**Kick-off: palletizer for the rental fleet**

A rental firm supplies packing plants with palletizing machines for a season at a time. Its customers stack filled sacks and cartons by hand when orders peak, and want that work off people's backs. The firm wants a column palletizer with a folding arm. Each unit will be trucked to several sites a year, set up by different crews and knocked about by fork trucks.

**What it must do**
- Carry 100 kg, gripper included, at 2,035 mm from the column's axis, and work in to 700 mm.
- Keep the gripper's mounting face level, anywhere from 600 to 2,100 mm above the floor.
- Cover at least 290° around the column.
- Place 350 sacks an hour with a 120° swing between conveyor and pallet.
- Repeat a position within 5 mm.

**What it must fit**
- The firm's grippers: ISO 9409-1, 125 mm circle, six M10. They need air at 0.6 MPa and 24 V signals, and turn with the load.
- A 380 V three-phase supply, with 6,550 W of installed motor power.
- A separate control cabinet, which is not part of this job. All lines must unplug at one place.
- A floor area of 1,100 mm square for the base, under a 3.4 m ceiling. It may be anchored to concrete.
- Fork trucks with 100 × 45 mm forks that open to 900 mm between centres, and site cranes. Mass at most 1,100 kg.

**Conditions**
- Indoors, 5 to 40 °C, in flour, feed or cement dust, two shifts a day.
- The arm must not fall if the power fails or if any one part of its lifting drive breaks.

**Business**
- 120 machines a year.
- Works cost of €15,000 or less, without cabinet and gripper.

Processes and suppliers are open.

---

**What the load asks for**

100 kg at 2,035 mm is 2.0 kNm about the column's axis (981 N × 2.035 m). With the arm's own weight I estimate 3 kNm. The loaded arm's inertia about that axis is about 630 kg·m², of which the payload is 414.

**1. Turn every joint about a vertical axis**

A jointed robot's shoulder would hold the 2 kNm all day with a motor. With slew, elbow and wrist all vertical, only the lift works against gravity, and the gripper stays level without a linkage. A straight sliding boom loses too: drawn in from 2,035 to 700 mm, it sticks out 1.3 m behind the column's axis. An elbow at 1,235 mm and a second link of 800 mm give the reach. At 160° of fold the tool comes in to 555 mm.

**2. Turn the whole column on one ring**

Bearings at top and bottom would need a frame around a 3 m machine. One four-point slewing ring, 570 mm across, takes the tilt and leaves its middle open for cables. Its outer ring turns with the column. The toothed inner ring stands on the pedestal, so the drive rides in the column's foot.

The 15 Nm servo works through a 25:1 gearbox and 20 teeth in 96, 120:1 in all. After losses that gives 1,500 Nm rated, at 75°/s.

Tooth play of 0.2 mm at 192 mm radius would be 2.1 mm at the tool. An eccentric ring under the gearbox shifts the pinion 0.4 mm in or out. It is set to 0.04 mm at the ring's high tooth, or 0.4 mm at the tool.

**3. Stop a 330° swing inside the ring**

A fixed stop with a buffer on each side would eat into the range. Instead a pin under the column meets a slide in the pedestal's top at 166°. The slide gives way by 56 mm against a polyurethane buffer, from either side. It takes 540 J (½ × 630 × 1.31²), a mean force of 9.6 kN.

**4. Lift by screw, with a counterweight**

I estimate the arm at 137 kg, so 237 kg hangs on the lift when loaded. A 97 kg steel block inside the column, on two leaf chains, leaves 140 kg, or 1.4 kN. Without it the brake on the screw would have to hold 13 Nm, not 8. The power limit leaves 3.1 kW for the lift motor (6,550 W less 3,450 for the other three).

A 40 × 40 ball screw needs 900 rpm for 600 mm/s. A 20 mm lead would double that on a screw over 2 m long, where whirling becomes the limit. The 15 Nm motor drives it by a 2:1 toothed belt. Directly coupled, it would give half the force.

If the belt breaks, a second brake on the screw's top end holds 16 Nm against the load's 8 Nm (1,370 N × 40 mm / 2π × 0.9). The screw hangs from its upper bearings. Its foot bearing floats 2 mm each way, and 40 K of warming takes about 1 mm.

**5. Match each axis to its work**

| Axis | Needs | Has |
|---|---|---|
| Slew | 1,370 Nm for a 0.6 s ramp (630 × 2.18 rad/s²) | 1,500 Nm rated, 3,000 peak; gearbox 650 × 4.8 = 3,120 |
| Lift | 3.4 kN: 1.4 static and 334 kg × 6 m/s²; for 0.1 s also the torque that spins up motor and screw | 4 kN rated, 8 peak |
| Elbow | 430 Nm while the slew ramps at full reach | 230 Nm rated, 690 peak |
| Wrist | about 10 kg·m² for a wide load, 40 Nm at 4 rad/s² | 70 Nm rated, 178 peak |

The elbow limits the slew's ramp, because it must drag the load along as the column speeds up. Four such ramps in a 10.3 s cycle average 208 Nm (430 × √(2.4/10.3)) against its 230. That leaves out the elbow's own ramps, so its heating isn't settled: the whole cycle must be summed, and the ramps lengthened if it passes 230.

**6. Let stiffness size the steel**

The column is 350 × 350 × 8 tube and the first link 150 × 150 × 8. The second link is 100 × 80 × 5. The payload stresses it to about 18 MPa at the hub (981 N × 0.73 m / 40,000 mm³) and bends it 0.4 mm. Four size 35 guide blocks, 210 mm apart in height, each take 4.3 kN from the payload (981 × 1,821 / 210 / 2).

**7. Carry cables across four moving joints**

- **Slew:** a slack turn in the pedestal twists through 330°. A slip ring for twelve lines would cost more.
- **Lift:** a drag chain of 22 links, 1,430 mm. Its fixed end sits at mid-stroke, so it needs 900 mm plus a half circle of 490.
- **Elbow and wrist:** corrugated conduits. Air and signals pass through the hollow wrist reducer by a rotary union.

Everything unplugs at the pedestal's rear door.

**8. Make it movable and anchored**

Peak slew torque is 3,000 Nm. Friction under the feet gives only about 1,400 (0.3 × 9,810 N × 0.49 m), so twelve M16 anchors must hold the machine. Each takes 0.5 kN of shear (3,000 / 0.49 / 12); their pull under tilt, in the sites' concrete, has still to be worked out. Fork pockets flank the pedestal at 820 mm centres, and two lifting ears sit on the column.

**Making it, at 120 a year**

Castings would need patterns and still need the same machining. Stock tube and laser-cut plate serve the cost aim.

- **Pedestal, column, both links:** welded S235 and S355. Ring seats, rail pads and reducer bores keep stock and are finished after welding. The column is stress relieved first, or its rail seats would bow as they are milled.
- **Covers, hood, belt guard:** folded DC01 sheet, with no welds.
- **Bearing housings, tool flange, rollers, eccentric ring:** turned or milled C45.
- **Slew pinion:** hobbed and case-hardened 16MnCr5.
- **Wrist hood:** sintered PA12. Its sloped, fluted shape would need a mould.
- **Bought:** servos, reducers, ring, guides, screw, belt, brake, chains, buffers, bellows, switches.

**Assembly**

1. Fit the slew stop and its buffers in the pedestal, then bolt on the ring.
2. Lower the column onto the ring and bolt it down.
3. Fit rails, slew gearbox and motors, and set the tooth play.
4. Fit the screw and its belt, and tighten the belt with the jack screw.
5. Lower in the counterweight and park it on a bar through the column. Fit head plate, brake and chain rollers.
6. Bolt on the first link and hook up the chains. Add elbow drive, second link and wrist.
7. Lay the cables in the column and fit its rear covers. Fit the drag chain in two lengths, draw the arm's lines through it, and close with bellows and door.

For service, two capped holes in the column's flange let a key reach the ring's inner bolts as the column turns. The bellows peels off for greasing.

**Check against the brief**

- 100 kg at 2,035 mm: not fully shown. The sums above give static stress for the second link only; the ring, the first link and the welds' fatigue must be calculated, then proved by an overload test.
- Inner reach 700 mm: met, 555.
- Mounting face 600 to 2,100 mm: met, 531 to 2,331.
- 290°: met, 330°.
- 350 an hour: to be tested. With a 1.5 m rise, each swing takes 2.6 s. Four short strokes add 2.4 s and gripping 0.8, so 8.4 s or 428 an hour.
- 5 mm: to be tested, since play grows away from the ring's high tooth.
- Gripper flange, air and signals: met, with six M10 on 125 mm, a union for 1 MPa and eight 24 V ways.
- 380 V, 6,550 W: met (2,300 + 3,100 + 750 + 400).
- One place to unplug: met.
- Base 1,100 mm square: met, 940 × 960. Ceiling 3.4 m: met, 3,000.
- Forks: met for size, 130 × 70 mm inside the pockets. Cranes: to be tested, since how level the machine hangs from its two ears depends on the arm's fold. The centre of gravity must first set that fold, for the forks too.
- 1,100 kg: met by estimate, at 900 kg, perhaps 5 % more.
- No fall on power failure: met. On one broken part: missed. Belt, chains and either brake are covered, but a stripped ball nut would drop the arm. Before release the carriage needs a fall arrester that grips the column, not the screw, so that a broken screw is covered too; it adds cost and must be proved by a drop test. Its place, its grip and its trip have still to be worked out. A stripped nut leaves the encoders of motor and screw in step, so the trip must sense the carriage's own fall, and the loaded arm gains 0.4 m/s in each 0.1 s (1,370 N / 334 kg). The model still lacks this arrester.
- Dust, 5 to 40 °C and two shifts a day: to be tested. The rails lie open below the carriage, with only the blocks' wipers to clean them. They need a cover there, or scrapers and plugged screw holes.
- Trucking and knocks from fork trucks: not shown. The plugs at the rear door need a guard, and the arm a lashing plan.
- €15,000: not costed; bought parts, shop hours and the arrester must be added up before release. Stock tube and the slack cable turn serve it.

Two more weak spots. On a mains failure the loaded slew coasts about 16° and the elbow about 30° before their brakes stop them. A fence around the load's full sweep, with a gate switch that stops the drives, must keep people clear; the stopping time sets how far off the gate stands. And the machine must never be loaded or run before it is anchored: even with an empty arm, a hard stop of the slew can twist the base across the floor.

design.py (build123d, millimetres) builds the pieces and their assembly, and ends with product, the parts list, where each made piece names the folder of its shop programs. Its other words: bodies: what moves as one, the first standing still; joins: how the copies of a body hold; joints: a tree, each at 0 in the pose drawn; after: joints that move first; holds_by: the pair that keeps a setting, or hand, or load; flexible: thin and springy; stops: copies that meet at the end of a range; loops: pins that close a linkage; couples: gears, screws, belts and cables; cables: drawn only; order: each copy with the way it comes from, and how far; show: about six seconds of the product at work; stands: false if it is held, hung or bolted down; mounted: what a wall, door or bench holds; slings: cloth or cord fast to two bodies; yearly: how many are made in a year; spec: the ratings, loads, sizes and flows of such a product; drives: what moves each axis; tools: tool points with their payload; unit: two parts of one bought reducer or screw. Part 1 of 4:

FILE: design.py
"""Column palletizer with a folding arm: slew, lift, elbow and wrist, 100 kg at 2035 mm."""

from collections import namedtuple
from math import acos, copysign, cos, degrees, dist, pi, radians, sin, sqrt, tan

from build123d import *


Tube = namedtuple("Tube", "w h wall r")
Servo = namedtuple("Servo", "frame spigot circle screw shaft shaft_len key end_screw length cap cap_len necks")
Key = namedtuple("Key", "w over")
Clip = namedtuple("Clip", "d width t hole offset")
Conduit = namedtuple("Conduit", "d thread")
Buffer = namedtuple("Buffer", "d h stud stud_len")
Dowel = namedtuple("Dowel", "d length")

# ISO metric screws
PITCH = {3: 0.5, 4: 0.7, 5: 0.8, 6: 1, 8: 1.25, 10: 1.5, 12: 1.75, 14: 2}
TAP_DRILL = {3: 2.5, 4: 3.3, 5: 4.2, 6: 5, 8: 6.8, 10: 8.5, 12: 10.2, 14: 12}
CLEAR = {3: 3.4, 4: 4.5, 5: 5.5, 6: 6.6, 8: 9, 10: 11, 12: 13.5, 14: 15.5}
HEAD = {3: 5.5, 4: 7, 5: 8.5, 6: 10, 8: 13, 10: 16, 12: 18, 14: 21}
HEX_KEY = {3: 2.5, 4: 3, 5: 4, 6: 5, 8: 6, 10: 8, 12: 10, 14: 12}
BLIND = {4: 10, 5: 12, 6: 14, 8: 17, 10: 24, 12: 22}  # depth of blind threads
LEAD_IN = 0.5
SHIM = (8.4, 24, 2)  # large M8 washer
KEY_ROOM, KEY_CORNER = 0.4, 0.5  # above a key, and in the corners of a hardened spline
PILOT_PLAY = 0.04  # comes off every spigot
WELD_STOCK = 1  # left on seats and bores that are finished after welding
DRIFT_SINK = (12.5, 5)

SLEW_RANGE = 165
LIFT_DOWN, LIFT_UP = 170, 1630
LIMIT_OVER, BUFFER_OVER = 3, 8  # past each end of the lift lie the middle of a switch and then two buffers
FOLD, ELBOW_RANGE = 150, 160
WRIST_RANGE = 360
ELBOW_X = 1235
FORE_LEN = 800
MASTER_PIN = 6  # a pin of this size, pushed through two reamed holes, finds the zero of elbow and wrist

# Cellular polyurethane buffers take each axis from full speed with its load: lift 200 J, slew 540 J, elbow 300 J
LIFT_BUFFER, SLEW_BUFFER, ELBOW_BUFFER = Buffer(50, 50, 10, 15), Buffer(80, 80, 12, 18), Buffer(80, 40, 12, 18)
SQUEEZE = 0.7  # of a buffer's height is its stroke, and stays clear of all steel

# Pedestal
FOOT_L, FOOT_W, FOOT_T = 240, 185, 12
FOOT_SPAN_X, FOOT_SPAN_Y = 940, 860
ANCHOR_D, ANCHOR_EDGE = 18, 22  # for M16 floor anchors
PED, PED_H, PED_WALL, PED_BEND, PED_LEG = 680, 410, 8, 12, 110
TOP_T = 20
WALL_H = PED_H - TOP_T - FOOT_T
SIDE_L = PED - 2 * PED_LEG
RING_SEAT, SEAT_BORE, TOP_BORE = 1, 372, 96
GUSSET_H, GUSSET_X, GUSSET_TIP, GUSSET_CORNER = 300, 72, 100, 20
FORK, FORK_L, FORK_Z = Tube(140, 80, 5, 10), 456, 48
DOOR_W, DOOR_H, DOOR_T, DOORWAY = 360, 260, 4, (210, 310, 15)
DOOR_SCREWS = [(u * (DOOR_H / 2 - 10), v * (DOOR_W / 2 - 10)) for u in (-1, 1) for v in (-1, 0, 1)]
SOCKET_AT = [(0, -100), (0, -20), (0, 60)]  # power, encoders, signals
SOCKET_CUT, SOCKET_SCREWS = (86, 35), (103, 32)  # size 16B panel housing
AIR_AT, AIR_D = (0, 125), 16
DOOR_Z = FOOT_T + WALL_H / 2
EARTH_UP, BOND_AT = 150, (40, -55)  # earth screws of pedestal and column

# Slewing ring and its drive
RING_D, RING_H, RING_STEP = 570, 63, 8
RING_BOLTS, RING_BOLT, OUTER_CIRCLE = 18, 14, 520
RACE_D, BALL_D, INNER_CIRCLE = 472, 22, 430
RING_Z = PED_H - RING_SEAT
RING_NIPPLES, RING_NIPPLE_Z = (90, 270), 8
MODULE, RING_TEETH, PINION_TEETH, SHIFT, BACKLASH, RING_BACKLASH = 4, 96, 20, 0.3, 0.16, 0.04
MESH_PLAY = 0.04  # what the eccentric ring leaves of both backlashes, at the ring's marked high tooth
PINION_W, PINION_DROP, PINION_LEAD = 48, 39, 3
SPLINES, SPLINE_BORE, SPLINE_D = 8, 36, 40  # ISO 14, 8 x 36 x 40
SPLINE_SLOT, SPLINE_RIB = 7.05, 6.97  # 7 H11 in the hardened hub, 7 h10 on the gearbox's shaft
DRIVE_R, DRIVE_ANGLE = MODULE * (RING_TEETH - PINION_TEETH) / 2 + (BACKLASH + RING_BACKLASH - MESH_PLAY) / (2 * tan(radians(20))), 202
BOX_RATIO, BOX_FLANGE, BOX_SPIGOT, BOX_CIRCLE = 25, (184, 12), 130, 165  # pilot and holes of an FF165 flange
BOX_D, BOX_H, BOX_NOSE = 140, 180, 30
ECCENTRIC, ECCENTRIC_SEAT, ECCENTRIC_COLLAR, ECCENTRIC_TURN = 1, (140, 19), (190, 6), 25  # moves the pinion 0.4 in or out
ECCENTRIC_SLOT, ECCENTRIC_NOTCH, ECCENTRIC_PLAY = 13, (10, 6), 0.2  # for the gearbox's screws, for a hook spanner, and to turn freely until clamped
WASHER_D, WASHER_T = 44, 6
KEYHOLE_D, KEYHOLE_ANGLES = 22, (70, 110)  # a key reaches every bolt of the inner ring as the column turns
BUFFER_AT = (246, 98)
FLANGE_T, FLANGE_SPIGOT, SPIGOT_D = 25, 3, RACE_D + 6
FLANGE_PILOT = SPIGOT_D - 0.1
FLANGE_Z = RING_Z + RING_STEP + RING_H - FLANGE_SPIGOT

# Slew stop: at 166 degrees a pin under the column meets a slide in the pedestal's top, and drives it into a buffer
STOP_R, STOP_PIN, STOP_TIP, STOP_SHANK = 90, (40, 56), (26, 23), (30, 22)
STOP_SHOE, STOP_TONGUE, STOP_NOSE, STOP_CORNER, STOP_PLAY = (54, 88, 8), (30, 80), (28, 18, 31), 4, 0.5
STOP_BLOCK, STOP_BOLT_Y, STOP_DOWEL = (80, 80, 100), 25, Dowel(16, 40)
STOP_PAD, STOP_DROP = (100, 105, 20), 55
STOP_STROKE, STOP_PAD_Y = SQUEEZE * SLEW_BUFFER.h, STOP_BLOCK[1] / 2 + SLEW_BUFFER.h
GUSSET_L = PED / 2 - PED_WALL - STOP_PAD_Y - STOP_PAD[2]
SLEW_LIMIT, SLEW_LIMIT_LEAD = SLEW_RANGE + 0.5, 8.3  # the switches see the pinion's washer this many degrees before its middle

# The loom twists in a slack turn between a clip in the pedestal and a gland in the column's flange
LOOM_AT, LOOM_D = (-14, -12), 60
LOOM_GLAND, LOOM_EARS, LOOM_EAR_ANGLE = (72, 16), 88, 110
LOOM = {"slew power": (12, -12, -17), "slew encoder": (7, 1, -22), "lift power": (12, -20, -2), "lift encoder": (7, -17, 11),  # diameter, and place in the gland
        "elbow power": (10, 13, -15), "elbow encoder": (7, 21, -5), "wrist power": (8, 8, -3), "wrist encoder": (7, 20, 8),
        "air": (8, 8, 12), "signals": (8, -8, 20), "screw brake": (6, 3, 22), "earth": (4, -4, 3)}
LOOM_POST, BASE_POST, LOOM_POST_SIZE = (-70, 950), (190, 45), (25, 135)  # x and z in the column, y and z in the pedestal
LOOM_CLIP, BASE_CLIP = Clip(28, 20, 1.5, 8.4, 25), Clip(42, 20, 1.5, 8.4, 32)

# Column
COLUMN = Tube(350, 350, 8, 16)
HALF = COLUMN.w / 2
COL_Z, COL_TOP = FLANGE_Z + FLANGE_T, 2810
COL_L = COL_TOP - COL_Z
WINDOW_W, WINDOW_H, BELT_SLOT_W, BELT_SLOT_H, WINDOW_R = 306, 540, 164, 56, 12
LUG, LUG_T, LUG_HOLE, LUG_PIN, HEAD_DOWEL = 40, 19, 143, (13, -8), Dowel(8, 30)
PAD_W, PAD_RAW, PAD_T, PAD_L = 60, 15, 12, 2270  # behind the bellows
RAIL_Y, RAIL_Z = 125, 1650
RAIL_W, RAIL_H, RAIL_L, RAIL_PITCH, RAIL_HOLES, RAIL_SINK = 34, 29, 2260, 80, 28, 12  # size 35 guide
BLOCK_W, BLOCK_H, BLOCK_L, BLOCK_SCREWS, BLOCK_THREAD = 70, 55, 112, 50, 12
RAIL_X = HALF + PAD_T
COVER_T, COVER_BEND, COVER_X, COVER_LAP, COVER_Z = 2, 2, -200, 40, 518
COVER_W, COVER_LEG = COLUMN.w + 2 * COVER_T, COVER_LAP - HALF - COVER_X
COVER_SCREW_X, COVER_SCREW_Z = -150, (600, 1350, 2100, 2720)
EXIT_X, EXIT_Z, EXIT_W, EXIT_L, EXIT_SLIT = -181, 1560, 18, 80, 12  # the cables' way out of the duct
HOOD_W, HOOD_H, HOOD_DEPTH, HOOD_LIP, HOOD_Z = 300, 408, 50, 21, 736
HOOD_SCREWS = [(u * 170, v * 162) for u in (-1, 0, 1) for v in (-1, 1)]
HOOD_OPENING = (280, 930)  # width, and height of its top above the floor
VENT_L, VENT_W, VENTS = 90, 6, [(u * 20, v * 60) for u in (-8, -7, -6, -5, 5, 6, 7, 8) for v in (-1, 1)]
CLINCH_HOLE = 6.4
REST, REST_L, REST_Z = Tube(250, 150, 6, 12), 300, 2198
COVER_L, UPPER_COVER_L = REST_Z - COVER_Z, COL_TOP - REST_Z  # two lengths that meet under the strap
STRAP_W, STRAP_T, STRAP_BEND, STRAP_X, STRAP_END, STRAP_BOLT_X = 45, 6, 9, -212, -92, -110
EYE_PLATE, EYE_PLATE_T, EYE_BOLTS, EYE_AT = (130, 140), 10, (96, 106), (30, 2023)
EAR_W, EAR_T, EAR_OUT, EAR_HOLE = 70, 12, 32, 30
POST, POST_Z, POST_END = Tube(80, 80, 4, 8), 1658, 370
POST_PLATE, POST_PLATE_T, POST_BOLTS = 128, 6, 106
POST_L = POST_END - HALF - POST_PLATE_T
HANGER_T, HANGER_X, HANGER_Z, HANGER_LAP = 4, 58, 1602, 30  # x of its seat for the chain, z of its knee
HANGER_APRON, HANGER_FLARE, HANGER_RELIEF = 95, 20, 4  # the apron flares to let the first link swing
HANGER_LEAF = [(-HANGER_APRON, 2 * HANGER_T), (17, 2 * HANGER_T), (36, 59), (-65, 85)]  # up the apron from the knee, and square to it
HANGER_ENTRY_Z, HANGER_TURN_Z = 1562, 1623  # the cables rise behind the leaf and turn down into the chain
CAP_T, CAP_PLUG = 4, 15
CAP_WALL, CAP_RIB, CAP_GRIP = 1.5, 0.8, 0.6  # the ribs of caps and plugs are larger than their holes
BOARD, BOARD_T, BOARD_SCREWS, BOARD_AT, STANDOFF_H = (100, 70), 1.6, (92, 62), (85, 1110), 6
LAMPS_AT, LAMPS_L = (-23, -12), 44  # the row of lamps, on the board

# Head and counterweight
HEAD_T, HEAD_NOSE, HEAD_PILOT = 19, (262, 320), 64  # the nose lies inside the bellows
HEAD_TOP = COL_TOP + HEAD_T
CHEEK_X, CHEEK_L, CHEEK_H, CHEEK_T, CHEEK_Y = 55, 175, 3000 - HEAD_TOP, 10, 70
ROLLER_X, ROLLER_UP, ROLLER_Y = 140, 100, 55
TIE_D, TIE_AT, SPARE_AT = 12, [(-52, 56), (60, 42)], (-36, 34)  # from the rollers' axle
BAR_W, BAR_T, GUARD_T, GUARD_SCREWS = 35, 12, 10, (35, 135)
GUARD_FROM, GUARD_WINDOW, GUARD_WINDOW_AT = 10, (70, 110, 8), 118
LEAF_R, LEAF_D, LEAF_HOLE = 60, 12, 26  # leaf chain LH0823
ROLLER_FACES, ROLLER_RIM, ROLLER_BEARING = (-10, 13), 124, (20, 47, 14)  # bearing 6204
CIRCLIP_T, CIRCLIP_GROOVE = 1.75, (49.5, 1.85)  # DIN 472, size 47
AXLE_D, SPACER_BORE = 26, 20.2
SPACER_L = CHEEK_Y - ROLLER_Y - ROLLER_BEARING[2] / 2
WEIGHT, WEIGHT_Z = (160, 250, 310), 2260
WEIGHT_REST, WEIGHT_REST_AT = (30, 80), (55, 112)  # two posts keep a lowered counterweight off the belt
PARK_D = 21  # a bar through both walls carries the counterweight until its chains are on
WEIGHT_X = ROLLER_X - LEAF_R
ROD_D, ROD_HOLE, ROD_Y, ROD_L = 20, 20.2, 140, 2325
SHOE, SHOE_Y, SHOE_SCREWS, SHOE_BORE = (50, 82, 15), 118, (14, 95), 20.6

# Lift drive
SCREW_X, SCREW_D, SCREW_LEAD = 214, 40, 40
SCREW_BEARING = (30, 62, 16)  # two 7206 above, and below a sealed 6206 that slides in its bore as the screw grows
THRUST_W, THRUST_FLOOR, THRUST_THROAT, THRUST_SCREWS, THRUST_CAP_T, THRUST_SPIGOT = 76, 8, 54, 60, 8, 5
THRUST_SHIM = (50, 62, 0.3)  # DIN 988, let into the housing's floor, and picked to suit the width of each pair of bearings
THRUST_NIP = 0.03  # the shim sets the outer rings so proud; the cap nips them and seats on the housing
THRUST_H = THRUST_FLOOR + 2 * SCREW_BEARING[2] - THRUST_NIP
THRUST_DEPTH = THRUST_H - THRUST_FLOOR + THRUST_SHIM[2]
BRAKE, BRAKE_CAP, BRAKE_CIRCLE, BRAKE_SHAFT, BRAKE_KEY = (92, 50), (60, 24), 82, (20, 46), Key(6, 2.5)  # on the screw's upper end
BRAKE_GLAND_Y = 143
STEADY, STEADY_Z, STEADY_BOLT_Y, STEADY_GRIP, STEADY_SINK, STEADY_LID = (79, 132, 22), 557, 53, 35, 15, (16, 38)
STEADY_FLOAT = 2  # the foot bearing slides so far each way, between the block's lip and the guard's lid
SKIRT_T, SKIRT_X, SKIRT_W, SKIRT_H, SKIRT_BACK = 1.5, 66, 142, 78, 37  # belt guard
BELT_PITCH, BELT_W, BELT_T, BELT_Z, SMALL_TEETH, LARGE_TEETH = 8, 30, 2.2, 522, 22, 44  # HTD 880-8M-30
PULLEY_Z, PULLEY_SEAT, PULLEY_KEY = BELT_Z - 3, 25, Key(8, 3)
LIFT_AT, LIFT_Z = (-80, 88), 570
ANGLE, ANGLE_L, ANGLE_BOLTS = Tube(150, 100, 12, 0), 130, [(u * 30 + 10, v) for u in (-1, 1) for v in (30, 70)]
ANGLE_SEAT, ANGLE_ROOT = 1, 12  # the motor's seat is milled up to the upright, through the root radius of the rolled angle
TAKE_UP, LET_OFF = 6, 14  # the slots' travel to tighten the belt, and to lift it over a pulley's flange
TENSION_PLATE, JACK_LUG, JACK_OUT = (90, 70, 15), (20, 20, 40), 9
NUT_D, NUT_FLANGE, NUT_FLATS, NUT_FLANGE_T, NUT_L, NUT_CIRCLE = 63, 93, 70, 14, 95, 78  # DIN 69051 form B
NUT_ANGLES = [side + a for side in (90, 270) for a in (-45, -15, 15, 45)]
YOKE, YOKE_Z, YOKE_FRONT, YOKE_SCREWS = (74, 130, 58), 1002, 38, [(y, z) for y in (-42, 42) for z in (14, 46)]
LIMIT, LIMIT_GAP, LIMIT_SCREWS = (27.8, 16, 10.3), 2, [(-11.1, -5.15), (11.1, 5.15)]  # form V3, its face toward the nut bracket
LIMIT_Y, LIMIT_Z = (YOKE[1] + LIMIT[1]) / 2 + LIMIT_GAP, (YOKE_Z - LIFT_DOWN - LIMIT_OVER, YOKE_Z + YOKE[2] + LIFT_UP + LIMIT_OVER)
LEAD_Y, LEAD_CLIP, LEAD_CLIP_Z = 87, Clip(4.2, 9, 0.6, 4.3, 10), range(900, 2500, 500)  # the upper switch's lead
BUFFER_POSTS, BUFFER_POST_D = [(237, -60), (237, 60)], 40
BUFFER_POST_L = COL_TOP - LIFT_BUFFER.h - (YOKE_Z + YOKE[2] + LIFT_UP + BUFFER_OVER)

# Servo motors; those of slew, lift and elbow have a spring brake
SLEW_SERVO = Servo(130, 110, 145, 8, 22, 50, Key(6, 2.5), 8, 280, 100, 84, (8, 23))
LIFT_SERVO = SLEW_SERVO._replace(length=322)
ELBOW_SERVO = Servo(110, 95, 130, 8, 19, 40, Key(6, 2.5), 5, 193, 86, 50, (60, 35))
WRIST_SERVO = Servo(60, 50, 70, 5, 14, 30, Key(5, 2), 5, 92, 54, 25, None)
SERVO_FLANGE, SERVO_PILOT, SERVO_COLLAR = 12, 3, 7
PLUG_D, PLUG_L, PLUG_DROP, PLUG_Y = 28, 35, 34, 20
WRIST_SOCKET_Z, WRIST_PLUG_L = 26, 26

# Carriage, bellows and first link
PLATE_W, PLATE_H, PLATE_T, PLATE_Z, BLOCK_SEAT = 360, 330, 25, 895, 3
PLATE_X = RAIL_X + BLOCK_H - BLOCK_SEAT
ROOT_X, PLATE_TOP = PLATE_X + PLATE_T, PLATE_Z + PLATE_H / 2
BLOCK_SPREAD = 210
SEAT_EDGES = (BLOCK_W / 2 - RAIL_Y, RAIL_Y - BLOCK_W / 2 - 0.5)  # one shoulder locates, the other leaves play
NOTCH_W, NOTCH_H, CHANNEL_W, CHANNEL_Z = 152, 70, 131, 965
CHANNEL_DEPTH = SCREW_X + YOKE_FRONT - PLATE_X
BELLOWS_X, BELLOWS_FRONT, BELLOWS_W = 180, 295, 385  # its folds deepen as it closes, and then still pass the head's nose and the buffers
PLEATS, FOLD_DEPTH, CLOTH = 36, 16, 1
FRAME_T, FRAME_OPENING, FRAME_NOTCH, FRAME_SCREW_X, FRAME_SCREW_Y = 3, (243, 324), (266, 176), 254, (-145, -105, 105, 145)
BELLOWS_L = HEAD_TOP - PLATE_TOP - FRAME_T
ARM, ARM_Z = Tube(150, 150, 8, 12), 880
RIB_L, RIB_ROOT, RIB_TIP, RIB_T, RIB_Y = 550, 104, 14, 6, 62
RIB_HOLES = [(44, 68), (128, 60), (204, 50), (274, 42), (331, 35), (381, 28), (423, 23), (459, 17), (492, 12), (521, 8)]
SIDE, SIDE_Z, SIDE_END, SIDE_PASS = Tube(110, 110, 4, 8), 898, 395, 70
SIDE_X, SIDE_TUBE_L = ROOT_X + SIDE.w / 2, SIDE_END - ARM.w / 2
GROMMET_X, GROMMET_D = 1090, 32
GLAND_X, GLAND_H = 1015, 30
ELBOW_CONDUIT, WRIST_CONDUIT = Conduit(42.5, 36), Conduit(34.5, 32)  # their glands' threads have a pitch of 1.5

# Drag chain, 35 x 75 inside
LINK_PITCH, LINK_H, LINK_W, LINK_PLATE, LINK_GAP, LINK_PIN = 65, 52, 90, 4, 0.3, 18
CHAIN_Y, CHAIN_END_Z, CHAIN_SCREWS = -325, 850, 50  # the loop passes outside the slewing ring at the lowest lift
CHAIN_ROWS, CHAIN_TAB, CHAIN_SEAT, CHAIN_BAR = (48, 72), (27, 8), 28, 9  # the end brackets' screws, tab and seat from the last pin, and their bar for cable ties
FIXED_ROWS, MOVING_ROWS = [-row for row in CHAIN_ROWS], CHAIN_ROWS
# The fixed end lies at mid-stroke behind the hanger, and the moving end inside the side tube
CHAIN_HEADINGS = [-90, -90, -90, -88, -86, -85, -85, -85, -84, -84, -84, -84, -84, -84, -78, -43, 4, 35, 54, 69, 85, 89]
CHAIN_CUT = (106, 66, 6)

# Elbow
HOUSING_D, HOUSING_H, HOUSING_Z = 203, 160, 800
RV_D, RV_SPIGOT, RV_FLANGE, RV_CIRCLE, RV_SCREWS, RV_RATIO = 190, 160, 24, 175, 16, 121
RV_OUT_D, RV_OUT_CIRCLE, RV_OUT_SCREWS, RV_OUT_DROP, RV_SEAT = 135, 100, 6, 34, 24
RV_Z = HOUSING_Z + RV_SEAT
ADAPTER_H, ADAPTER_FLANGE, ADAPTER_NECK, SEAL, SEAL_Z = 87, 36, 150, (30, 47, 7), 26
ADAPTER_Z = RV_Z + RV_FLANGE
NIPPLE_AT, NIPPLE_BORE, NIPPLE_DEPTH, DRAIN = (0, 64), 7, 10, 30  # grease goes in by M8 x 1 and out by M30 x 1.5
LUG_R, LUG_BAR, LUG_SLANT, LUG_BUFFER_Z, ELBOW_OVER = 500, (70, 100), 17, 62, 1  # the lug's buffers meet the first link's side
LUG_HALF = round((LUG_R * sin(radians(180 - ELBOW_RANGE - ELBOW_OVER)) - ARM.w / 2 - ELBOW_BUFFER.h) / cos(radians(LUG_SLANT)))
MASTER_R, HUB_DOWEL = 93, Dowel(10, 24)
ARM_L = round(ELBOW_X - ROOT_X - sqrt((HOUSING_D / 2) ** 2 - (ARM.w / 2 - ARM.wall) ** 2), 1)

# Second link and wrist
HUB_D, HUB_Z, HUB_H, HUB_COVER_T = 160, 683, 111, 3
HUB_BORE, HUB_WEB, HUB_PILOT, HUB_COVER_CIRCLE = 134, 20, 4, 147
FORE, FORE_Z = Tube(100, 80, 5, 10), 748
FORE_GLANDS, HANDHOLE_D = (380, 435), 50
HANDHOLE_X = sum(FORE_GLANDS) / 2
WRIST_D, WRIST_H, WRIST_Z = 180, 90, 704
SHROUD_D, SHROUD_H = 164, 38  # the tool flange turns in this recess
CYCLO_D, CYCLO_BODY, CYCLO_FLANGE, CYCLO_CIRCLE, CYCLO_SEAT, CYCLO_RATIO = 146, 118, 16, 134, 58, 80
CYCLO_OUT_D, CYCLO_OUT_CIRCLE, CYCLO_OUT_SCREWS, CYCLO_DROP, CYCLO_HOLLOW = 96, 64, 6, 26, 22
CYCLO_TOP, CYCLO_PAD, CYCLO_OFFSET = 50, 64, 51  # the motor stands beside the hollow shaft
CYCLO_Z = WRIST_Z + CYCLO_SEAT
UNION, UNION_THREAD, UNION_TAB = (38, 48), (24, 12), (-28, 9)
TOOL_D, TOOL_T, TOOL_CIRCLE, TOOL_PILOT, TOOL_DOWEL = 160, 15, 125, (80, 8), 10  # ISO 9409-1-125-6-M10
TOOL_HUB, TOOL_H, TOOL_POCKET, TOOL_OUTLET_Y, FLANGE_DOWEL = 108, 35, (78, 21), 13, Dowel(6, 16)
TOOL_Z = CYCLO_Z - CYCLO_DROP - TOOL_H
MASTER_ANGLE, MASTER_Z, MASTER_DEPTH = 60, 710, 10
CAN_D, CAN_H, CAN_WALL, CAN_CIRCLE, CAN_FOOT, CAN_FLUTE = WRIST_D, 146, 3, 168, 5, 7
CAN_SLOPE, CAN_GLAND_Y, CAN_GLAND_Z = 35, 27, 132
FORE_FROM = round(sqrt((HUB_D / 2) ** 2 - (FORE.w / 2 - FORE.wall) ** 2), 1)
FORE_TO = round(FORE_LEN - sqrt((WRIST_D / 2) ** 2 - (FORE.w / 2 - FORE.wall) ** 2), 1)

X, Y, Z = Vector(1, 0, 0), Vector(0, 1, 0), Vector(0, 0, 1)
UP = (Align.CENTER, Align.CENTER, Align.MIN)
DOWN = (Align.CENTER, Align.CENTER, Align.MAX)


# ---------------------------------------------------------------- patterns and common features

def polar(r, angle):
    return r * cos(radians(angle)), r * sin(radians(angle))


def circle(d, count, start=0):
    return [polar(d / 2, start + 360 * k / count) for k in range(count)]


def corners(w, h, x=0, y=0):
    return [(x + u * w / 2, y + v * h / 2) for u in (-1, 1) for v in (-1, 1)]


def at(x, y, z, up=Z, along=None):
    """A place whose own z points along up, and whose own x along along."""
    return Plane((x, y, z), x_dir=along or (X if up.Z else Z), z_dir=up).location


def drill_depth(d):
    return BLIND[d] + round(3 * PITCH[d])


def tapped_hole(d):
    """A blind thread below each current location, with its tap drill's run-out and point."""
    core, thread, depth = TAP_DRILL[d] / 2, BLIND[d], drill_depth(d)
    with BuildPart() as cutter:
        revolve(half_section([(0, 0), (d / 2, 0), (d / 2, -thread), (core, -thread), (core, -depth), (0, -depth - core / tan(radians(59)))]), Axis.Z)
    add(cutter.part, mode=Mode.SUBTRACT)


def reamed_hole(d, depth):
    """A blind hole for a pin below each current location, with its drill's point."""
    with BuildPart() as cutter:
        revolve(half_section([(0, 0), (d / 2, 0), (d / 2, -depth), (0, -depth - d / 2 / tan(radians(59)))]), Axis.Z)
    add(cutter.part, mode=Mode.SUBTRACT)


def drift_holes():
    """Below each current location: a sunk hole that holds a housing while its seat is finished, and through which its reducer is driven out."""
    reamed_hole(*DRIFT_SINK)
    Hole(CLEAR[6] / 2)


def half_section(points):
    with BuildSketch(Plane.XZ) as sketch:
        Polygon(*points, align=None)
    return sketch.sketch


def ring_section(bore, outside, z0, z1):
    return half_section([(bore / 2, z0), (outside / 2, z0), (outside / 2, z1), (bore / 2, z1)])


def tube_section(tube, plane):
    with BuildSketch(plane) as sketch:
        RectangleRounded(tube.w, tube.h, tube.r)
        RectangleRounded(tube.w - 2 * tube.wall, tube.h - 2 * tube.wall, tube.r - tube.wall, mode=Mode.SUBTRACT)
    return sketch.sketch


def channel_section(width, leg, t, bend, plane=Plane.YZ):
    """A folded channel: its web lies on the sketch's x axis, its legs rise."""
    with BuildSketch(plane) as sketch:
        with Locations((0, leg)):
            RectangleRounded(width, 2 * leg, bend + t)
            RectangleRounded(width - 2 * t, 2 * (leg - t), bend, mode=Mode.SUBTRACT)
            Rectangle(width, leg, align=(Align.CENTER, Align.MIN), mode=Mode.SUBTRACT)
    return sketch.sketch


def keyway(bore, key, z0, z1):
    with Locations((0, 0, z0)):
        Box(bore / 2 + key.over + KEY_ROOM, key.w, z1 - z0, align=(Align.MIN, Align.CENTER, Align.MIN), mode=Mode.SUBTRACT)


def feather(shaft, key, z0, z1):
    with Locations((0, 0, z0)):
        Box(shaft / 2 + key.over, key.w - 0.02, z1 - z0, align=(Align.MIN, Align.CENTER, Align.MIN))


def involute_outline(teeth, root, tip, thicker):
    """Teeth of 20 degrees with the profile shift, the first on x, between two radii."""
    pitch, angle = MODULE * teeth / 2, radians(20)
    base = pitch * cos(angle)
    half = (MODULE * (pi / 2 + 2 * SHIFT * tan(angle)) + thicker) / (2 * pitch) + tan(angle) - angle
    start = max(root, base)
    radii = [start + (tip - start) * k / 4 for k in range(5)]
    flank = [(r, degrees(half - tan(acos(base / r)) + acos(base / r))) for r in radii]
    foot = flank[0][1] + (1.8 if root < base else 0)
    step = 360 / teeth
    with BuildLine() as tooth:
        for side in (-1, 1):
            points = [polar(r, side * a) for r, a in flank]
            ThreePointArc(*points[:3])
            ThreePointArc(*points[2:])
            if root < base:
                ThreePointArc(points[0], polar(root + 0.4, side * (flank[0][1] + 0.65)), polar(root, side * foot))
        ThreePointArc(polar(tip, -flank[-1][1]), (tip, 0), polar(tip, flank[-1][1]))
        ThreePointArc(polar(root, foot), polar(root, step / 2), polar(root, step - foot))
    return Face(Wire([edge.rotate(Axis.Z, k * step) for k in range(teeth) for edge in tooth.edges()]))


def motor_screws(servo):
    return circle(servo.circle, 4, 45)


def chain_pins(headings, start=(0, 0)):
    pins = [start]
    for heading in headings:
        dx, dz = polar(LINK_PITCH, heading)
        pins.append((pins[-1][0] + dx, pins[-1][1] + dz))
    return pins


DRIVE_AT = polar(DRIVE_R, DRIVE_ANGLE)
ECCENTRIC_AT = tuple(a - b for a, b in zip(DRIVE_AT, polar(ECCENTRIC, DRIVE_ANGLE + 90)))
BOX_HOLES = circle(BOX_CIRCLE, 4, DRIVE_ANGLE)
BOX_SCREWS = [(DRIVE_AT[0] + x, DRIVE_AT[1] + y) for x, y in BOX_HOLES]
RAIL_SCREWS = [RAIL_PITCH * (k - (RAIL_HOLES - 1) / 2) for k in range(RAIL_HOLES)]
CHAIN_END = (ROOT_X + SIDE.w - SIDE.wall - CHAIN_SEAT, CHAIN_END_Z)
CHAIN_START = tuple(end - run for end, run in zip(CHAIN_END, chain_pins(CHAIN_HEADINGS)[-1]))
PINS = chain_pins(CHAIN_HEADINGS, CHAIN_START)
HANGER_H = POST_Z + POST.h / 2 + HANGER_T - HANGER_Z
HANGER_SCREWS = [(s * CHAIN_SCREWS / 2, CHAIN_START[1] - row - HANGER_Z) for row in FIXED_ROWS for s in (-1, 1)]


# ---------------------------------------------------------------- pedestal

FOOT_HOLES = [(u * (FOOT_L / 2 - ANCHOR_EDGE), v * (FOOT_W / 2 - ANCHOR_EDGE)) for u, v in ((1, 1), (1, -1), (-1, 1))]
STOP_BOLTS = [(0, s * STOP_BOLT_Y) for s in (-1, 1)]
SLEW_LIMITS = [polar(DRIVE_R, DRIVE_ANGLE + s * (SLEW_LIMIT + SLEW_LIMIT_LEAD)) for s in (-1, 1)]
BASE_POST_HOLE = (BASE_POST[1] - DOOR_Z, -BASE_POST[0])


def make_foot():
    with BuildPart() as foot:
        with BuildSketch():
            RectangleRounded(FOOT_L, FOOT_W, 5)
            with Locations(FOOT_HOLES):
                Circle(ANCHOR_D / 2, mode=Mode.SUBTRACT)
        extrude(amount=FOOT_T)
    return foot.part


def make_pedestal_front():
    with BuildPart() as shell:
        extrude(channel_section(PED, PED_LEG, PED_WALL, PED_BEND), WALL_H / 2, both=True)
    return shell.part


def make_pedestal_rear():
    with BuildPart() as shell:
        extrude(channel_section(PED, PED_LEG, PED_WALL, PED_BEND), WALL_H / 2, both=True)
        with BuildSketch():  # doorway
            RectangleRounded(*DOORWAY)
        extrude(amount=PED_WALL, mode=Mode.SUBTRACT)
        with Locations(*DOOR_SCREWS, (EARTH_UP, 0)):
            Hole(6 / 2)
        with Locations(BASE_POST_HOLE):
            Hole(CLEAR[8] / 2)
    return shell.part


def make_pedestal_side():
    with BuildPart() as side:
        with BuildSketch():
            Rectangle(SIDE_L, WALL_H)
        extrude(amount=PED_WALL)
    return side.part


def make_pedestal_top():
    with BuildPart() as top:
        with BuildSketch():
            RectangleRounded(PED, PED, PED_BEND + PED_WALL)
            Circle(TOP_BORE / 2, mode=Mode.SUBTRACT)
            with Locations((-STOP_R, 0)):  # the slew stop slides in here
                RectangleRounded(STOP_TONGUE[0] + 2 * STOP_PLAY, STOP_TONGUE[1] + 2 * STOP_STROKE, STOP_CORNER, mode=Mode.SUBTRACT)
        extrude(amount=TOP_T)
        revolve(ring_section(SEAT_BORE, RACE_D, TOP_T - RING_SEAT, TOP_T), Axis.Z, mode=Mode.SUBTRACT)  # seat and pilot of the inner ring
        with Locations(circle(INNER_CIRCLE, RING_BOLTS)):
            Hole(RING_BOLT / 2)
        with Locations(SLEW_LIMITS):  # M12 x 1 for the limit switches
            Hole(12 / 2)
    return top.part


def make_pedestal_gusset():
    with BuildPart() as gusset:
        with BuildSketch():  # the cut corner clears the seam
            Polygon((GUSSET_CORNER, 0), (GUSSET_L, 0), (GUSSET_L, GUSSET_TIP), (GUSSET_CORNER, GUSSET_H), (0, GUSSET_H), (0, GUSSET_CORNER), align=None)
        extrude(amount=PED_WALL)
    return gusset.part


def make_fork_pocket():
    with BuildPart() as pocket:
        extrude(tube_section(FORK, Plane.YZ), FORK_L / 2, both=True)
    return pocket.part


TONGUE_H = TOP_T + STOP_PLAY


def make_slew_stop():
    """The slide: its shoe lies on z = 0, its tongue runs in the pedestal's slot, and its nose meets the column's pin."""
    with BuildPart() as stop:
        Box(*STOP_SHOE, align=UP)
        Box(*STOP_NOSE, align=UP)
        with BuildSketch():
            RectangleRounded(*STOP_TONGUE, STOP_CORNER)
        extrude(amount=-TONGUE_H)
        with Locations(STOP_BOLTS):
            Hole(12 / 2)
        with Locations(at(0, 0, -TONGUE_H, -Z)):
            reamed_hole(STOP_DOWEL.d, STOP_DOWEL.length / 2 + 1)
    return stop.part


def make_stop_block():
    """Hangs on the slide's tongue, between the two buffers."""
    with BuildPart() as block:
        Box(*STOP_BLOCK, align=DOWN)
        with Locations(STOP_BOLTS):
            Hole(CLEAR[12] / 2)
        reamed_hole(STOP_DOWEL.d, STOP_DOWEL.length / 2 + 1)
    return block.part


def make_stop_pad():
    with BuildPart() as pad:
        Box(*STOP_PAD, align=(Align.CENTER, Align.MIN, Align.MIN))
        with Locations((0, STOP_DROP)):
            Hole(SLEW_BUFFER.stud / 2)
    return pad.part


def make_loom_post():
    """One carries the loom's clip in the pedestal, and one that in the column."""
    with BuildPart() as post:
        Cylinder(LOOM_POST_SIZE[0] / 2, LOOM_POST_SIZE[1], align=UP)
        with Locations(at(0, 0, LOOM_POST_SIZE[1]), at(0, 0, 0, -Z)):
            tapped_hole(8)
    return post.part


SOCKET_HOLES = [hole for x, y in SOCKET_AT for hole in corners(*SOCKET_SCREWS, x, y)]


def make_door():
    with BuildPart() as door:
        with BuildSketch():
            RectangleRounded(DOOR_H, DOOR_W, 8)
            with Locations(SOCKET_AT):
                RectangleRounded(*SOCKET_CUT, 2, mode=Mode.SUBTRACT)
        extrude(amount=DOOR_T)
        with Locations(DOOR_SCREWS):
            Hole(CLEAR[6] / 2)
        with Locations(SOCKET_HOLES):
            Hole(4 / 2)
        with Locations(AIR_AT):
            Hole(AIR_D / 2 + 0.25)
    return door.part


# ---------------------------------------------------------------- column

OUTER_BOLTS = circle(OUTER_CIRCLE, RING_BOLTS, 180 / RING_BOLTS)
ROD_AT = [(WEIGHT_X, s * ROD_Y) for s in (-1, 1)]
BUFFERS = [(BUFFER_AT[0], s * BUFFER_AT[1]) for s in (-1, 1)]
KEYHOLES = [polar(INNER_CIRCLE / 2, a) for a in KEYHOLE_ANGLES]
HOME_AT = (0, -STOP_R)  # the switch passes over the stop's nose at -90 degrees
MESH_NIPPLE_AT = (0, MODULE * RING_TEETH / 2)
STOP_PIN_HOLE = STOP_SHANK[0] + 0.5
LOOM_EAR_AT = circle(LOOM_EARS, 2, LOOM_EAR_ANGLE)
LOOM_SCREWS = [(LOOM_AT[0] + x, LOOM_AT[1] + y) for x, y in LOOM_EAR_AT]


def make_column_flange():
    with BuildPart() as flange:
        rim = FLANGE_PILOT / 2
        revolve(half_section([(0, 0), (rim - LEAD_IN, 0), (rim, LEAD_IN), (rim, FLANGE_SPIGOT), (RING_D / 2, FLANGE_SPIGOT), (RING_D / 2, FLANGE_T), (0, FLANGE_T)]), Axis.Z)
        with Locations(OUTER_BOLTS):
            Hole(CLEAR[RING_BOLT] / 2)
        with Locations(ECCENTRIC_AT):  # seat of the eccentric ring
            Hole(ECCENTRIC_SEAT[0] / 2)
        with Locations(BOX_SCREWS + BUFFERS):
            Hole(10 / 2)
        with Locations(LOOM_AT):  # all cables rise through here
            Hole(LOOM_D / 2)
        with Locations([(x, y, FLANGE_T) for x, y in ROD_AT]):  # the counterweight's rods stand in here
            CounterSinkHole(ROD_HOLE / 2, ROD_HOLE / 2 + 2 * LEAD_IN, counter_sink_angle=90)
        with Locations([(x, y, FLANGE_T) for x, y in LOOM_SCREWS]):
            tapped_hole(5)
        with Locations((STOP_R, 0)):  # the stop pin is welded in here
            Hole(STOP_PIN_HOLE / 2)
        with Locations(HOME_AT):  # M12 x 1 for the home switch
            Hole(12 / 2)
        with Locations((*MESH_NIPPLE_AT, FLANGE_T)):  # grease falls on the ring's teeth
            CounterBoreHole(NIPPLE_BORE / 2, 8 / 2, NIPPLE_DEPTH)
        with Locations(KEYHOLES):
            Hole(KEYHOLE_D / 2)
        with Locations(BOND_AT):
            Hole(6 / 2)
    return flange.part


STOP_PIN_BELOW = [(STOP_TIP[0] / 2 - 1, -STOP_PIN[1]), (STOP_TIP[0] / 2, 1 - STOP_PIN[1]), (STOP_TIP[0] / 2, STOP_TIP[1] - STOP_PIN[1]),
                  (STOP_PIN[0] / 2, STOP_TIP[1] - STOP_PIN[1] + (STOP_PIN[0] - STOP_TIP[0]) / 2)]
STOP_PIN_ABOVE = [(STOP_SHANK[0] / 2 - 1, STOP_SHANK[1]), (STOP_SHANK[0] / 2, STOP_SHANK[1] - 1), (STOP_SHANK[0] / 2, 0), (STOP_PIN[0] / 2, 0)]


def make_stop_pin():
    with BuildPart() as pin:
        revolve(half_section([(0, -STOP_PIN[1]), *STOP_PIN_BELOW, *STOP_PIN_ABOVE[::-1], (0, STOP_SHANK[1])]), Axis.Z)
    return pin.part


ECCENTRIC_OUTSIDE = [(ECCENTRIC_SEAT[0] / 2 - 1, -ECCENTRIC_SEAT[1]), ((ECCENTRIC_SEAT[0] - ECCENTRIC_PLAY) / 2, 1 - ECCENTRIC_SEAT[1]),
                     ((ECCENTRIC_SEAT[0] - ECCENTRIC_PLAY) / 2, 0), (ECCENTRIC_COLLAR[0] / 2, 0)]


def eccentric_slots():
    with BuildSketch() as slots:
        for k in range(4):
            SlotArc(Edge.make_circle(BOX_CIRCLE / 2, start_angle=90 * k - ECCENTRIC_TURN, end_angle=90 * k + ECCENTRIC_TURN), ECCENTRIC_SLOT)
    return slots.sketch


def make_eccentric_ring():
    """Carries the slew gearbox. It is turned to set the mesh, and then clamped by the gearbox's screws."""
    d, t = ECCENTRIC_COLLAR
    with BuildPart() as ring:
        revolve(half_section([(0, -ECCENTRIC_SEAT[1]), *ECCENTRIC_OUTSIDE, (d / 2, t), (0, t)]), Axis.Z)
        with BuildPart(mode=Mode.PRIVATE) as bore:
            revolve(bore_cutter(BOX_SPIGOT, t, t + ECCENTRIC_SEAT[1]), Axis.Z)
        with Locations((0, ECCENTRIC)):
            add(bore.part, mode=Mode.SUBTRACT)
        extrude(eccentric_slots(), t, dir=Z, mode=Mode.SUBTRACT)
        with BuildSketch():
            with PolarLocations(d / 2, 4, 45):
                SlotOverall(2 * ECCENTRIC_NOTCH[1], ECCENTRIC_NOTCH[0])
        extrude(amount=t, mode=Mode.SUBTRACT)
    return ring.part


def make_weight_rest():
    with BuildPart() as rest:
        Cylinder(WEIGHT_REST[0] / 2, WEIGHT_REST[1], align=UP)
    return rest.part


# Threads in the column's walls: size, point on the outside, outward direction
COLUMN_THREADS = [
    *[(6, (COVER_SCREW_X, s * HALF, z), Y * s) for s in (-1, 1) for z in COVER_SCREW_Z],
    *[(8, (STRAP_BOLT_X, s * HALF, REST_Z), Y * s) for s in (-1, 1)],
    *[(8, (x, s * HALF, z), Y * s) for s in (-1, 1) for x, z in corners(*EYE_BOLTS, *EYE_AT)],
    *[(8, (x, -HALF, z), -Y) for x, z in corners(POST_BOLTS, POST_BOLTS, 0, POST_Z)],
    *[(8, (HALF, s * STEADY_BOLT_Y, STEADY_Z + STEADY[2] / 2), X) for s in (-1, 1)],
    *[(3, (HALF, LIMIT_Y - v, z + u), X) for z in LIMIT_Z for u, v in LIMIT_SCREWS],
    *[(4, (HALF, LEAD_Y - LEAD_CLIP.offset, z), X) for z in LEAD_CLIP_Z],
    *[(3, (-HALF, y, z), -X) for y, z in corners(*BOARD_SCREWS, *BOARD_AT)],
]
RUN_OUTS = [(HALF, s * RAIL_Y, RAIL_Z - COL_Z + s * z) for s in (-1, 1) for z in RAIL_SCREWS]
LOOM_POST_HOLE = (LOOM_POST[0], HALF, LOOM_POST[1] - COL_Z)
PARK_HOLES = [((s * HALF, 0, WEIGHT_Z - PARK_D / 2 - COL_Z), X * s) for s in (-1, 1)]
TENSION_SCREWS = [(LIFT_AT[0] + x, LIFT_Z + z) for x, z in ANGLE_BOLTS]
SLOT_TRAVEL, TENSION_SLOTS = TAKE_UP + LET_OFF, [(x + (LET_OFF - TAKE_UP) / 2, z) for x, z in TENSION_SCREWS]


def make_column():
    with BuildPart() as column:
        extrude(tube_section(COLUMN, Plane.XY), COL_L)
        with BuildSketch(Plane.YZ.offset(-HALF)):  # way in for both drives
            RectangleRounded(WINDOW_W, 2 * WINDOW_H, WINDOW_R)
        extrude(amount=COLUMN.wall, mode=Mode.SUBTRACT)
        with BuildSketch(Plane.YZ.offset(HALF)):  # way for the belt
            RectangleRounded(BELT_SLOT_W, 2 * BELT_SLOT_H, WINDOW_R)
        extrude(amount=-COLUMN.wall, mode=Mode.SUBTRACT)
        with BuildSketch(Plane.XZ.offset(-HALF)):
            with Locations([(x, z - COL_Z) for x, z in TENSION_SLOTS]):
                SlotCenterToCenter(SLOT_TRAVEL, CLEAR[10])
        extrude(amount=COLUMN.wall, mode=Mode.SUBTRACT)
        with Locations([at(*point, X) for point in RUN_OUTS]):  # room for the taps that come through the pads
            Hole(CLEAR[10] / 2, COLUMN.wall + 1)
        with Locations(at(*LOOM_POST_HOLE, Y)):
            Hole(CLEAR[8] / 2, COLUMN.wall + 1)
        with Locations([at(*point, out) for point, out in PARK_HOLES]):
            Hole(PARK_D / 2, COLUMN.wall + 1)
        for size in sorted({d for d, _, _ in COLUMN_THREADS}):
            with Locations([at(x, y, z - COL_Z, out) for d, (x, y, z), out in COLUMN_THREADS if d == size]):
                Hole(size / 2, COLUMN.wall + 1)
    return column.part


def make_rail_pad():
    with BuildPart() as pad:
        with BuildSketch(Plane.YZ):  # the rail bears against the shoulder
            Polygon((-PAD_W / 2, 0), (PAD_W / 2, 0), (PAD_W / 2, PAD_T), (-RAIL_W / 2, PAD_T), (-RAIL_W / 2, PAD_RAW), (-PAD_W / 2, PAD_RAW), align=None)
        extrude(amount=PAD_L / 2, both=True)
        with Locations([(x, 0) for x in RAIL_SCREWS]):
            Hole(8 / 2)
    return pad.part


LUG_CORNER = HALF - COLUMN.wall - LUG_HOLE


def make_corner_lug():
    with BuildPart() as lug:
        with BuildSketch() as outline:
            with Locations((LUG_CORNER, LUG_CORNER)):
                Rectangle(LUG, LUG, align=Align.MAX)
            chamfer(outline.vertices().sort_by(Axis((0, 0, 0), (1, 1, 0)))[-1], COLUMN.r - COLUMN.wall)
        extrude(amount=LUG_T)
        Hole(12 / 2)
        with Locations(LUG_PIN):
            Hole(HEAD_DOWEL.d / 2)
    return lug.part


LEAF_HOLES = [(ROLLER_X + u * LEAF_R, v * ROLLER_Y) for u in (-1, 1) for v in (-1, 1)]
HEAD_SCREWS, THRUST_HOLES = corners(2 * LUG_HOLE, 2 * LUG_HOLE), corners(THRUST_SCREWS, THRUST_SCREWS, SCREW_X)
FRAME_SCREWS = [(FRAME_SCREW_X, y) for y in FRAME_SCREW_Y]
HEAD_PINS = [(s * (LUG_HOLE + LUG_PIN[0]), s * (LUG_HOLE + LUG_PIN[1])) for s in (-1, 1)]  # reamed with the screw set true to the rails
BRAKE_HOLES = circle(BRAKE_CIRCLE, 3)

BRAKE_SCREWS = [(SCREW_X + x, y) for x, y in BRAKE_HOLES]
DUCT_X = (COVER_X + COVER_T - HALF) / 2


def make_head_plate():
    """Its faced underside lies on the column's milled end and carries the thrust housing; the pilot centres housing and brake."""
    with BuildPart() as head:
        with BuildSketch():
            with Locations((COVER_X, 0)):
                RectangleRounded(HALF + COVER_T - COVER_X, COVER_W, 6, align=(Align.MIN, Align.CENTER))
            RectangleRounded(*HEAD_NOSE, 6, align=(Align.MIN, Align.CENTER))
            with Locations(LEAF_HOLES):
                Circle(LEAF_HOLE / 2, mode=Mode.SUBTRACT)
        extrude(amount=HEAD_T)
        with Locations(at(SCREW_X, 0, 0, -Z)):
            CounterSinkHole(HEAD_PILOT / 2, HEAD_PILOT / 2 + LEAD_IN, counter_sink_angle=90)
        with Locations(HEAD_SCREWS):
            Hole(CLEAR[12] / 2)
        with Locations(HEAD_PINS):
            Hole(HEAD_DOWEL.d / 2)
        with Locations(ROD_AT + BUFFER_POSTS):
            Hole(CLEAR[8] / 2)
        with Locations(THRUST_HOLES):
            Hole(8 / 2)
        with Locations((DUCT_X, BRAKE_GLAND_Y)):  # M12 x 1.5 for the brake's cable
            Hole(12 / 2)
        with Locations([(x, y, HEAD_T) for x, y in FRAME_SCREWS + BRAKE_SCREWS]):
            tapped_hole(5)
    return head.part


AXLE_AT = (ROLLER_X - CHEEK_X, ROLLER_UP)
*TIES, SPARE = [(AXLE_AT[0] + x, AXLE_AT[1] + y) for x, y in (*TIE_AT, SPARE_AT)]


def make_cheek():
    with BuildPart() as cheek:
        with BuildSketch() as outline:
            Rectangle(CHEEK_L, CHEEK_H, align=Align.MIN)
            fillet(outline.vertices().group_by(Axis.X)[0].sort_by(Axis.Y)[-1], 10)
        extrude(amount=CHEEK_T)
        with Locations(AXLE_AT):
            Hole(CLEAR[12] / 2)
        with Locations(*TIES, SPARE):
            Hole(CLEAR[6] / 2)
        with Locations([at(CHEEK_L, y, CHEEK_T / 2, X) for y in GUARD_SCREWS]):
            tapped_hole(5)
    return cheek.part


def make_guard_bar():
    with BuildPart() as bar:
        Box(CHEEK_H, BAR_T, BAR_W, align=(Align.MIN, Align.CENTER, Align.MIN))
        with Locations([(x, 0) for x in GUARD_SCREWS]):
            Hole(CLEAR[5] / 2)
    return bar.part


GUARD_HOLES = [(x, s * (CHEEK_Y + CHEEK_T / 2)) for x in GUARD_SCREWS for s in (-1, 1)]


def make_head_guard():
    with BuildPart() as guard:
        with BuildSketch():
            with Locations((GUARD_FROM, 0)):
                RectangleRounded(CHEEK_H - GUARD_FROM, 2 * (CHEEK_Y + CHEEK_T + 4), 3, align=(Align.MIN, Align.CENTER))
            with Locations((GUARD_WINDOW_AT, 0)):
                RectangleRounded(*GUARD_WINDOW, mode=Mode.SUBTRACT)
        extrude(amount=GUARD_T)
        with Locations(GUARD_HOLES):
            Hole(CLEAR[5] / 2)
    return guard.part


def make_tie_bar():
    with BuildPart() as tie:
        Cylinder(TIE_D / 2, 2 * CHEEK_Y)
        with Locations(at(0, 0, CHEEK_Y), at(0, 0, -CHEEK_Y, -Z)):
            tapped_hole(6)
    return tie.part


def make_buffer_post():
    """Hangs under the head plate, and carries one of the lift's upper buffers."""
    with BuildPart() as post:
        Cylinder(BUFFER_POST_D / 2, BUFFER_POST_L, align=UP)
        with Locations(at(0, 0, 0, -Z)):
            tapped_hole(8)
        with Locations((0, 0, BUFFER_POST_L)):
            tapped_hole(LIFT_BUFFER.stud)
    return post.part


JOURNAL = ROLLER_BEARING[0] / 2
AXLE_END = [(JOURNAL - LEAD_IN, CHEEK_Y), (JOURNAL, CHEEK_Y - LEAD_IN), (JOURNAL, ROLLER_Y - ROLLER_BEARING[2] / 2), (AXLE_D / 2, ROLLER_Y - ROLLER_BEARING[2] / 2)]


def make_roller_axle():
    with BuildPart() as axle:
        revolve(half_section([(0, CHEEK_Y), *AXLE_END, *[(r, -z) for r, z in AXLE_END[::-1]], (0, -CHEEK_Y)]), Axis.Z)
        with Locations(at(0, 0, CHEEK_Y), at(0, 0, -CHEEK_Y, -Z)):
            tapped_hole(12)
    return axle.part


def make_roller_spacer():
    with BuildPart() as spacer:
        revolve(ring_section(SPACER_BORE, AXLE_D, 0, SPACER_L), Axis.Z)
    return spacer.part


TREAD_D, TREAD_W = 2 * LEAF_R - LEAF_D, LEAF_D + 2
ROLLER_SEAT = (ROLLER_BEARING[1] - 0.02) / 2  # N7, as the outer ring turns under the load
ROLLER_INSIDE = [(ROLLER_SEAT + LEAD_IN, ROLLER_FACES[1]), (ROLLER_SEAT, ROLLER_FACES[1] - LEAD_IN), (ROLLER_SEAT, -ROLLER_BEARING[2] / 2), (21, -ROLLER_BEARING[2] / 2), (21, ROLLER_FACES[0])]
CIRCLIP_Z = ROLLER_BEARING[2] / 2


def make_chain_roller():
    with BuildPart() as roller:
        revolve(half_section([*ROLLER_INSIDE, *[(ROLLER_RIM / 2, z) for z in ROLLER_FACES]]), Axis.Z)
        revolve(ring_section(TREAD_D, ROLLER_RIM + 1, -TREAD_W / 2, TREAD_W / 2), Axis.Z, mode=Mode.SUBTRACT)
        with Locations((0, 0, CIRCLIP_Z)):
            Cylinder(CIRCLIP_GROOVE[0] / 2, CIRCLIP_GROOVE[1], align=UP, mode=Mode.SUBTRACT)
    return roller.part


def bore_cutter(d, top, depth):
    """A bore with its lead-in, from the face at top."""
    return half_section([(0, top), (d / 2 + LEAD_IN, top), (d / 2, top - LEAD_IN), (d / 2, top - depth), (0, top - depth)])


def make_thrust_housing():
    with BuildPart() as housing:
        Box(THRUST_W, THRUST_W, THRUST_H, align=UP)
        Cylinder((HEAD_PILOT - PILOT_PLAY) / 2, THRUST_SPIGOT, align=DOWN)
        chamfer(housing.edges().group_by(Axis.Z)[0], LEAD_IN)
        revolve(bore_cutter(SCREW_BEARING[1], THRUST_H, THRUST_DEPTH), Axis.Z, mode=Mode.SUBTRACT)
        Hole(THRUST_THROAT / 2)
        with Locations(corners(THRUST_SCREWS, THRUST_SCREWS)):
            Hole(CLEAR[8] / 2)
    return housing.part


def make_thrust_cap():
    with BuildPart() as cap:
        with BuildSketch():
            RectangleRounded(THRUST_W, THRUST_W, 4)
        extrude(amount=THRUST_CAP_T)
        Hole(THRUST_THROAT / 2)
        with Locations(corners(THRUST_SCREWS, THRUST_SCREWS)):
            Hole(CLEAR[8] / 2)
    return cap.part


STEADY_BACK = HALF + SHIM[2] - SCREW_X  # the shims are peeled until the screw runs true to the rails
STEADY_BOLTS = [(STEADY_BACK + STEADY[0], s * STEADY_BOLT_Y, STEADY[2] / 2) for s in (-1, 1)]
LID_SCREWS = [(STEADY_LID[0], s * STEADY_LID[1]) for s in (-1, 1)]


def make_foot_bearing_block():
    with BuildPart() as block:
        with Locations((STEADY_BACK, 0)):
            Box(*STEADY, align=(Align.MIN, Align.CENTER, Align.MIN))
        revolve(bore_cutter(SCREW_BEARING[1], STEADY[2], SCREW_BEARING[2] + 2 * STEADY_FLOAT), Axis.Z, mode=Mode.SUBTRACT)
        Hole(THRUST_THROAT / 2)
        with Locations([at(*point, X) for point in STEADY_BOLTS]):
            CounterBoreHole(CLEAR[8] / 2, STEADY_SINK / 2, STEADY[0] - STEADY_GRIP)
        with Locations([(x, y, STEADY[2]) for x, y in LID_SCREWS]):
            tapped_hole(5)
    return block.part


SKIRT_TAB, SKIRT_END, SKIRT_SLOT = SKIRT_W - 8 * SKIRT_T, SKIRT_X - 4 * SKIRT_T, SCREW_D + 4


def make_belt_guard():
    """A lid that lies on z = 0, with skirts that rise from its front and sides."""
    with BuildPart() as guard:
        with Locations((-SKIRT_BACK, 0)):
            Box(SKIRT_BACK + SKIRT_X - 2 * SKIRT_T, SKIRT_TAB, SKIRT_T, align=(Align.MIN, Align.CENTER, Align.MIN))
        extrude(channel_section(SKIRT_W, SKIRT_H, SKIRT_T, SKIRT_T, Plane.YZ.offset(-SKIRT_BACK)), SKIRT_BACK + SKIRT_END)
        extrude(fold_section(SKIRT_X, SKIRT_H, SKIRT_T), SKIRT_TAB / 2, both=True)
        with BuildSketch():  # slides round the ball screw
            with Locations((-SKIRT_BACK, 0)):
                SlotCenterToCenter(2 * SKIRT_BACK, SKIRT_SLOT)
        extrude(amount=SKIRT_T, mode=Mode.SUBTRACT)
        with Locations(LID_SCREWS):
            Hole(CLEAR[5] / 2)
    return guard.part


def fold_section(x, height, t):
    """A square fold of radius t and its leg, whose outside stands at x."""
    way = 1 if x > 0 else -1
    with BuildSketch(Plane.XZ) as sketch:
        with Locations((x - way * 2 * t, 2 * t)):
            Circle(2 * t)
            Circle(t, mode=Mode.SUBTRACT)
        with Locations((x - way * t, t)):
            Rectangle(2 * t, 2 * t, mode=Mode.INTERSECT)
        with Locations((x - way * t / 2, 2 * t)):
            Rectangle(t, height - 2 * t, align=(Align.CENTER, Align.MIN))
    return sketch.sketch


ANGLE_BACK, ANGLE_UNDER = LIFT_AT[1] - HALF + COLUMN.wall, ANGLE_SEAT - ANGLE.wall
ANGLE_HOLES = [(-x, ANGLE_BACK, z) for x, z in ANGLE_BOLTS]
SEAT_FROM = ANGLE_BACK + ANGLE.wall + 1


def make_lift_motor_bracket():
    with BuildPart() as bracket:
        with BuildSketch(Plane.YZ):
            with Locations((ANGLE_BACK, ANGLE_UNDER)):
                Rectangle(ANGLE.w, ANGLE.wall, align=Align.MIN)
                Rectangle(ANGLE.wall, ANGLE.h, align=Align.MIN)
            with Locations((SEAT_FROM, 0)):  # the milled seat
                Rectangle(ANGLE.w, ANGLE_ROOT, align=Align.MIN, mode=Mode.SUBTRACT)
        extrude(amount=ANGLE_L / 2, both=True)
        Hole(LIFT_SERVO.spigot / 2)
        with Locations(motor_screws(LIFT_SERVO)):
            Hole(LIFT_SERVO.screw / 2)
        with Locations([at(*point, -Y) for point in ANGLE_HOLES]):
            Hole(10 / 2, ANGLE.wall + 1)
    return bracket.part


TENSION_AT = tuple(sum(values) / 4 for values in zip(*TENSION_SCREWS))
TENSION_HOLES = [(x - TENSION_AT[0], z - TENSION_AT[1]) for x, z in TENSION_SCREWS]


def make_tension_plate():
    """Lies over the slots, outside the column; the jack screw pushes on its edge."""
    with BuildPart() as plate:
        with BuildSketch():
            RectangleRounded(*TENSION_PLATE[:2], 5)
        extrude(amount=TENSION_PLATE[2])
        with Locations(TENSION_HOLES):
            Hole(CLEAR[10] / 2)
    return plate.part


def make_jack_lug():
    with BuildPart() as lug:
        Box(*JACK_LUG, align=(Align.MIN, Align.MIN, Align.CENTER))
        with Locations(at(0, JACK_OUT, 0, -X)):
            Hole(8 / 2)
    return lug.part


SINK_D = 2.24 * 8  # ISO 10642 M8


def make_end_washer():
    with BuildPart() as washer:
        Cylinder(WASHER_D / 2, WASHER_T, align=UP)
        with Locations((0, 0, WASHER_T)):
            CounterSinkHole(CLEAR[8] / 2, SINK_D / 2, counter_sink_angle=90)
    return washer.part


PINION_TIP = MODULE * (PINION_TEETH / 2 + 1 + SHIFT)


def spline_section(d, width):
    with BuildSketch() as ribs:
        for k in range(SPLINES // 2):
            RectangleRounded(d, width, KEY_CORNER, rotation=360 * k / SPLINES)
    return ribs.sketch


def make_slew_pinion():
    with BuildPart() as pinion:
        extrude(involute_outline(PINION_TEETH, PINION_TIP - 2.25 * MODULE, PINION_TIP, -BACKLASH), PINION_W, dir=Z)
        revolve(half_section([(PINION_TIP - PINION_LEAD, 0), (PINION_TIP + 1, 0), (PINION_TIP + 1, PINION_LEAD + 1)]), Axis.Z, mode=Mode.SUBTRACT)  # leads it into mesh
        revolve(bore_cutter(SPLINE_BORE, PINION_W, PINION_W), Axis.Z, mode=Mode.SUBTRACT)
        extrude(spline_section(SPLINE_D, SPLINE_SLOT), PINION_W, dir=Z, mode=Mode.SUBTRACT)
    return pinion.part


SHOE_HOLES = [(u * SHOE_SCREWS[0], v * SHOE_SCREWS[1]) for v in (-1, 1) for u in (-1, 1)]
